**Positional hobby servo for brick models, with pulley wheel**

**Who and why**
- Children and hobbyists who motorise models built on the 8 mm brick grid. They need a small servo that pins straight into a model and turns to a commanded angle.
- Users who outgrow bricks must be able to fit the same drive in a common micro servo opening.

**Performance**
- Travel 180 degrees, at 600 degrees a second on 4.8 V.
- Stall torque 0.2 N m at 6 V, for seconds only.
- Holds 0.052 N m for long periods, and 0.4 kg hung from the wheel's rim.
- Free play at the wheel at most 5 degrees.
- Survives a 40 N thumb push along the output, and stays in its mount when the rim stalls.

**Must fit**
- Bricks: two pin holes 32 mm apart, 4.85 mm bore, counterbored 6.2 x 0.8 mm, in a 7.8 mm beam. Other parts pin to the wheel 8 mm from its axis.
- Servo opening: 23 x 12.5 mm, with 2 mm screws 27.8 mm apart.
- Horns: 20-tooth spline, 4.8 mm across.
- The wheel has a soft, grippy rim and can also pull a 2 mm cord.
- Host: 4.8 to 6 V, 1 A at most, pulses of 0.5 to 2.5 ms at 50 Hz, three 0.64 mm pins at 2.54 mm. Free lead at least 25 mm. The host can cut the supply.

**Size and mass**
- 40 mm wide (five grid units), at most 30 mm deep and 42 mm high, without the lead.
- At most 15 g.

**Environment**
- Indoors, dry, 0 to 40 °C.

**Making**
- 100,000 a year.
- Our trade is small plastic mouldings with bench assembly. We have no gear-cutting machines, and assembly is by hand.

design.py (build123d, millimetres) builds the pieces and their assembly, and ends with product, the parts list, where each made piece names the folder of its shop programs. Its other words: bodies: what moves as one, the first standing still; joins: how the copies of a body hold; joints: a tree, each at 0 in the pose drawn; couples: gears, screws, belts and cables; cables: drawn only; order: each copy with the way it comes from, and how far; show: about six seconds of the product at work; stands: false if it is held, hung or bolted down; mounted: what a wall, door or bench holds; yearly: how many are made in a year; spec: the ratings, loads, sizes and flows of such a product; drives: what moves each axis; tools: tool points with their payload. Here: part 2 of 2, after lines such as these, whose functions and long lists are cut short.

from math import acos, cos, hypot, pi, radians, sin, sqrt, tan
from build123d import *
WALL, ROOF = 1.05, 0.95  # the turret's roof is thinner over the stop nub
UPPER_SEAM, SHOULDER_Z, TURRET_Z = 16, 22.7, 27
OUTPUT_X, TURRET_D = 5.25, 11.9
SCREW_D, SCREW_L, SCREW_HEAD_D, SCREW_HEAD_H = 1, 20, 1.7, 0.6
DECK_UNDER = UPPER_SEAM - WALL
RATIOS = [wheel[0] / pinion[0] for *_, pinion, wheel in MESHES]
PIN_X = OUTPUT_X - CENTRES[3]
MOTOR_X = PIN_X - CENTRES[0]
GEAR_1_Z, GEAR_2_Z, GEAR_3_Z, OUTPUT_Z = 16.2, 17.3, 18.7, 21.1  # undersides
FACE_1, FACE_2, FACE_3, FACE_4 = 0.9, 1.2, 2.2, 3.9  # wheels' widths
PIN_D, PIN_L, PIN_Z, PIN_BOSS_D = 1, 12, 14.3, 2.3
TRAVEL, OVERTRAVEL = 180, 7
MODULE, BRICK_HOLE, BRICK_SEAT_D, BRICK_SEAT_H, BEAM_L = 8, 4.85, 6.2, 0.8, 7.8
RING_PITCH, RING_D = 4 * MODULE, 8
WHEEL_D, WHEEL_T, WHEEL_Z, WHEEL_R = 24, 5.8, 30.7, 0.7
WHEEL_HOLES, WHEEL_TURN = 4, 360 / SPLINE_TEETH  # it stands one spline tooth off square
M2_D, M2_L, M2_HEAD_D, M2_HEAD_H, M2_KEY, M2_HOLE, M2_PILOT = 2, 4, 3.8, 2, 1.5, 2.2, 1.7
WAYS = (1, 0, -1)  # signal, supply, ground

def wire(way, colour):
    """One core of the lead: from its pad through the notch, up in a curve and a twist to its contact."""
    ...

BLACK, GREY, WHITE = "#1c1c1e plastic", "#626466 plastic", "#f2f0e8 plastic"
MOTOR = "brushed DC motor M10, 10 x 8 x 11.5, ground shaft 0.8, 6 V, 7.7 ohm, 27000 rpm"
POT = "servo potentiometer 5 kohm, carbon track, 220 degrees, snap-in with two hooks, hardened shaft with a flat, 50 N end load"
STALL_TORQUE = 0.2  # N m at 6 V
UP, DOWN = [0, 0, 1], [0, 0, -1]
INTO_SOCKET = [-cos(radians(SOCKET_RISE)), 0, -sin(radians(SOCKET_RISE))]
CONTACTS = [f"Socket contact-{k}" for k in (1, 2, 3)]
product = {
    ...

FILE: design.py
    "pieces": {
        "Frame": {"folder": "frame", "material": "ABS", "finish": GREY},
        "Top cover": {"folder": "top_cover", "material": "ABS", "finish": BLACK},
        "Middle case": {"folder": "middle_case", "material": "ABS", "finish": BLACK},
        "Bottom cover": {"folder": "bottom_cover", "material": "ABS", "finish": BLACK},
        "Wheel": {"folder": "wheel", "material": "ABS", "finish": GREY},
        "Pinion": {"folder": "pinion", "material": "brass C360", "finish": "brass"},
        "First gear": {"folder": "first_gear", "material": "PA6", "finish": WHITE},
        "Second gear": {"folder": "second_gear", "material": "acetal (POM)", "finish": WHITE},
        "Third gear": {"folder": "third_gear", "material": "PA6-GF30", "finish": WHITE},
        "Output gear": {"folder": "output_gear", "material": "PA6-GF30", "finish": BLACK},
        "Control board": {"folder": "control_board", "material": "FR4", "finish": "#17753a plastic"},
        "Label": {"folder": "label", "material": "PET", "finish": "#429b99 plastic"},
        "Motor": {"bought": MOTOR, "material": "steel", "finish": "zinc steel", "grams": 3.3},
        "Motor shaft": {"bought": MOTOR, "material": "steel", "finish": "stainless steel", "grams": 0.06},
        "Potentiometer": {"bought": POT, "material": "PBT-GF30", "finish": "#7cc860 plastic", "grams": 0.5},
        "Potentiometer shaft": {"bought": POT, "material": "stainless steel", "finish": "stainless steel", "grams": 0.2},
        "Gear pin": {"bought": f"hardened dowel pin DIN 6325, {PIN_D} m6 x {PIN_L}", "material": "bearing steel 100Cr6", "finish": "steel", "grams": 0.07},
        "Case screw": {
            "bought": "self-tapping micro screw 1 x 20, cross-recessed pan head", "material": "steel", "finish": "nickel", "grams": 0.12,
            "threads": [{"male": True, "d": SCREW_D, "pitch": -0.3, "from": [0, 0, 6 - SCREW_L], "to": [0, 0, -SCREW_L]}],
        },
        "Wheel screw": {
            "bought": "self-tapping screw M2 x 4, hexagon socket", "material": "steel", "finish": "blackened steel", "grams": 0.2,
            "threads": [{"male": True, "d": M2_D, "pitch": -0.6, "from": [0, 0, 0], "to": [0, 0, -M2_L]}],
        },
        "Tyre": {"bought": "silicone ring 20 x 2, 50 Shore A", "material": "silicone", "finish": "#01ab9e rubber", "grams": 0.25},
        "Socket housing": {"bought": "JR servo socket housing, 3 ways at 2.54", "material": "PA6", "finish": "#2a2a2c plastic", "grams": 0.2},
        "Socket contact": {"bought": "crimp socket contact 2.54, 28 AWG, 3 A", "material": "phosphor bronze", "finish": "gold", "grams": 0.07},
    },
    "bodies": {
        "frame": ["Frame-1"],
        "output": ["Output gear-1", "Potentiometer shaft-1", "Wheel-1", "Tyre-1", "Wheel screw-1"],
        "third gear": ["Third gear-1"],
        "second gear": ["Second gear-1"],
        "first gear": ["First gear-1"],
        "rotor": ["Motor shaft-1", "Pinion-1"],
    },
    # The motor's bush and the potentiometer's shaft are pressed onto crush ribs
    "joins": [
        ["Pinion-1", "Motor shaft-1", "press"],
        ["Gear pin-1", "Middle case-1", "press"],
        ["Motor-1", "Middle case-1", "press"],
        ["Potentiometer-1", "Middle case-1", "press"],
        ["Potentiometer-1", "Middle case-1", "snap"],
        ["Output gear-1", "Potentiometer shaft-1", "press"],
        ["Wheel-1", "Output gear-1", "press"],
        ["Motor-1", "Control board-1", "solder"],
        ["Potentiometer-1", "Control board-1", "solder"],
        *[["Label-1", f"{shell}-1", "glue"] for shell in ("Middle case", "Bottom cover")],
        *[["Frame-1", f"{shell}-1", "snap"] for shell in ("Top cover", "Middle case", "Bottom cover")],
        *[[contact, "Socket housing-1", "snap"] for contact in CONTACTS],
    ],
    # The output's range is the controller's; the nub meets its stops 7 degrees further out
    "joints": [
        {"name": "output", "type": "hinge", "on": "frame", "moves": "output", "at": [OUTPUT_X, 0, TURRET_Z - WALL], "axis": UP, "range": [-TRAVEL / 2, TRAVEL / 2]},
        {"name": "third gear", "type": "hinge", "on": "frame", "moves": "third gear", "at": [PIN_X, 0, GEAR_3_Z + FACE_3], "axis": UP},
        {"name": "second gear", "type": "hinge", "on": "frame", "moves": "second gear", "at": [OUTPUT_X, 0, GEAR_2_Z + FACE_2], "axis": UP},
        {"name": "first gear", "type": "hinge", "on": "frame", "moves": "first gear", "at": [PIN_X, 0, GEAR_1_Z + FACE_1], "axis": UP},
        {"name": "rotor", "type": "hinge", "on": "frame", "moves": "rotor", "at": [MOTOR_X, 0, DECK_UNDER], "axis": UP},
    ],
    "couples": [
        {"follows": "third gear", "drive": "output", "ratio": -RATIOS[3], "between": ["Third gear-1", "Output gear-1"]},
        {"follows": "second gear", "drive": "third gear", "ratio": -RATIOS[2], "between": ["Second gear-1", "Third gear-1"]},
        {"follows": "first gear", "drive": "second gear", "ratio": -RATIOS[1], "between": ["First gear-1", "Second gear-1"]},
        {"follows": "rotor", "drive": "first gear", "ratio": -RATIOS[0], "between": ["Pinion-1", "First gear-1"]},
    ],
    # Motor: 1.96 mN m an ampere, 8 ohm with the bridge, 60 mA free; gearing 211 : 1 at 70%.
    # Peak is the stall at 6 V (0.75 A), for seconds only: U1 then cuts the motor back to the 0.24 A of the rated load.
    "drives": [{"joint": "output", "by": ["Motor-1", "Motor shaft-1"], "rated": 0.052, "peak": STALL_TORQUE, "speed": 600, "brake": False}],
    # The load is pinned into one of the wheel's holes
    "tools": [{"on": "Wheel-1", "at": [OUTPUT_X + MODULE * cos(radians(WHEEL_TURN)), MODULE * sin(radians(WHEEL_TURN)), WHEEL_Z + WHEEL_T], "payload_kg": 0.4}],
    # Supply: 4.8 to 6 V from the host, 60 mA free and 0.75 A stalled at 6 V, by red (plus) and brown (ground) to J1.
    # Logic rail: 3.3 V, 5 mA, from regulator U3, for controller U1 and the potentiometer.
    # Motor: H-bridge U2 (1.8 A); its two tabs are soldered into the board.
    # Potentiometer: its three legs are soldered into the board; the wiper goes to U1's converter.
    # Command: pulses of 0.5 to 2.5 ms at 50 Hz by orange to U1. No brake, fuse or stop button: the host limits and cuts the supply.
    # U1 drives the motor toward the commanded angle and rests within 8 microseconds of it. It shorts the motor to a stop before
    # a reversal, and reads the supply through two resistors to set the current of a stalled motor; its firmware is left out
    "cables": [wire(way, colour) for way, colour in zip(WAYS, ("#fa9617 plastic", "#e02a14 plastic", "#5c1a10 plastic"))],
    "order": [
        {"group": "motor", "steps": [{"put": ["Motor-1", "Motor shaft-1"]}, {"put": ["Pinion-1"], "from": UP, "travel": 5}]},
        {"group": "socket", "steps": [{"put": ["Socket housing-1"]}, {"put": CONTACTS, "from": INTO_SOCKET, "travel": 16}]},
        # The socket comes crimped to its lead, which is soldered to the loose board, where its pads lie open
        {"group": "board", "steps": [{"put": ["Control board-1"]}, {"put": ["@socket"], "from": [1, 0, 0], "travel": 10}]},
        {"put": ["Middle case-1"]},
        {"put": ["Gear pin-1"], "from": UP, "travel": 5},
        {"put": ["Potentiometer-1", "Potentiometer shaft-1"], "from": DOWN, "travel": 24},
        {"put": ["@motor"], "from": DOWN, "travel": 18},
        # The gears go on with silicone grease
        {"put": ["First gear-1"], "from": UP, "travel": 12},
        {"put": ["Second gear-1"], "from": UP, "travel": 12},
        {"put": ["Third gear-1"], "from": UP, "travel": 10},
        # Pressed on the greased flat until it stops on the shaft's end, which leaves gear 2 its end play; the flat puts the nub at mid travel
        {"put": ["Output gear-1"], "from": UP, "travel": 8},
        # The lead drops into its notch; the motor's tabs and the potentiometer's legs are soldered from below
        {"put": ["@board"], "from": DOWN, "travel": 5},
        {"put": ["Top cover-1"], "from": UP, "travel": 17},
        {"put": ["Bottom cover-1"], "from": DOWN, "travel": 6},
        {"put": [f"Case screw-{k}" for k in (1, 2, 3, 4)], "from": DOWN, "travel": 23},
        {"put": ["Label-1"], "from": [0, -1, 0], "travel": 5},
        {"put": ["Frame-1"], "from": [0, 1, 0], "travel": 19},
        {"group": "wheel", "steps": [{"put": ["Wheel-1"]}, {"put": ["Tyre-1"], "from": UP, "travel": 6}]},
        {"put": ["@wheel"], "from": UP, "travel": 6},
        {"put": ["Wheel screw-1"], "from": UP, "travel": 11},
    ],
    "show": [
        {"move": {"output": TRAVEL / 2}, "seconds": 1},
        {"move": {"output": -TRAVEL / 2}, "seconds": 2},
        {"move": {"output": -TRAVEL / 4}, "seconds": 0.7},
        {"move": {"output": TRAVEL / 4}, "seconds": 1.3},
        {"move": {"output": 0}, "seconds": 1},
    ],
    "stands": False,
    "mounted": ["Frame-1"],
    # The servo weighs 9 g; frame, wheel, tyre and screw are estimated at 4.5 g
    "spec": {
        "grams": 13.5, "volts": 6, "watts": 4.5,
        # Stall torque, stall force at the tyre, and a thumb that pushes the wheel on
        "loads": [
            {"joint": "output", "newton_metres": STALL_TORQUE},
            {"on": "Wheel-1", "newtons": 16, "way": [0, -1, 0]},
            {"on": "Wheel-1", "newtons": 40, "way": DOWN},
        ],
        "mates": [["Frame-1", f"holes {RING_PITCH}"]],
    },
}
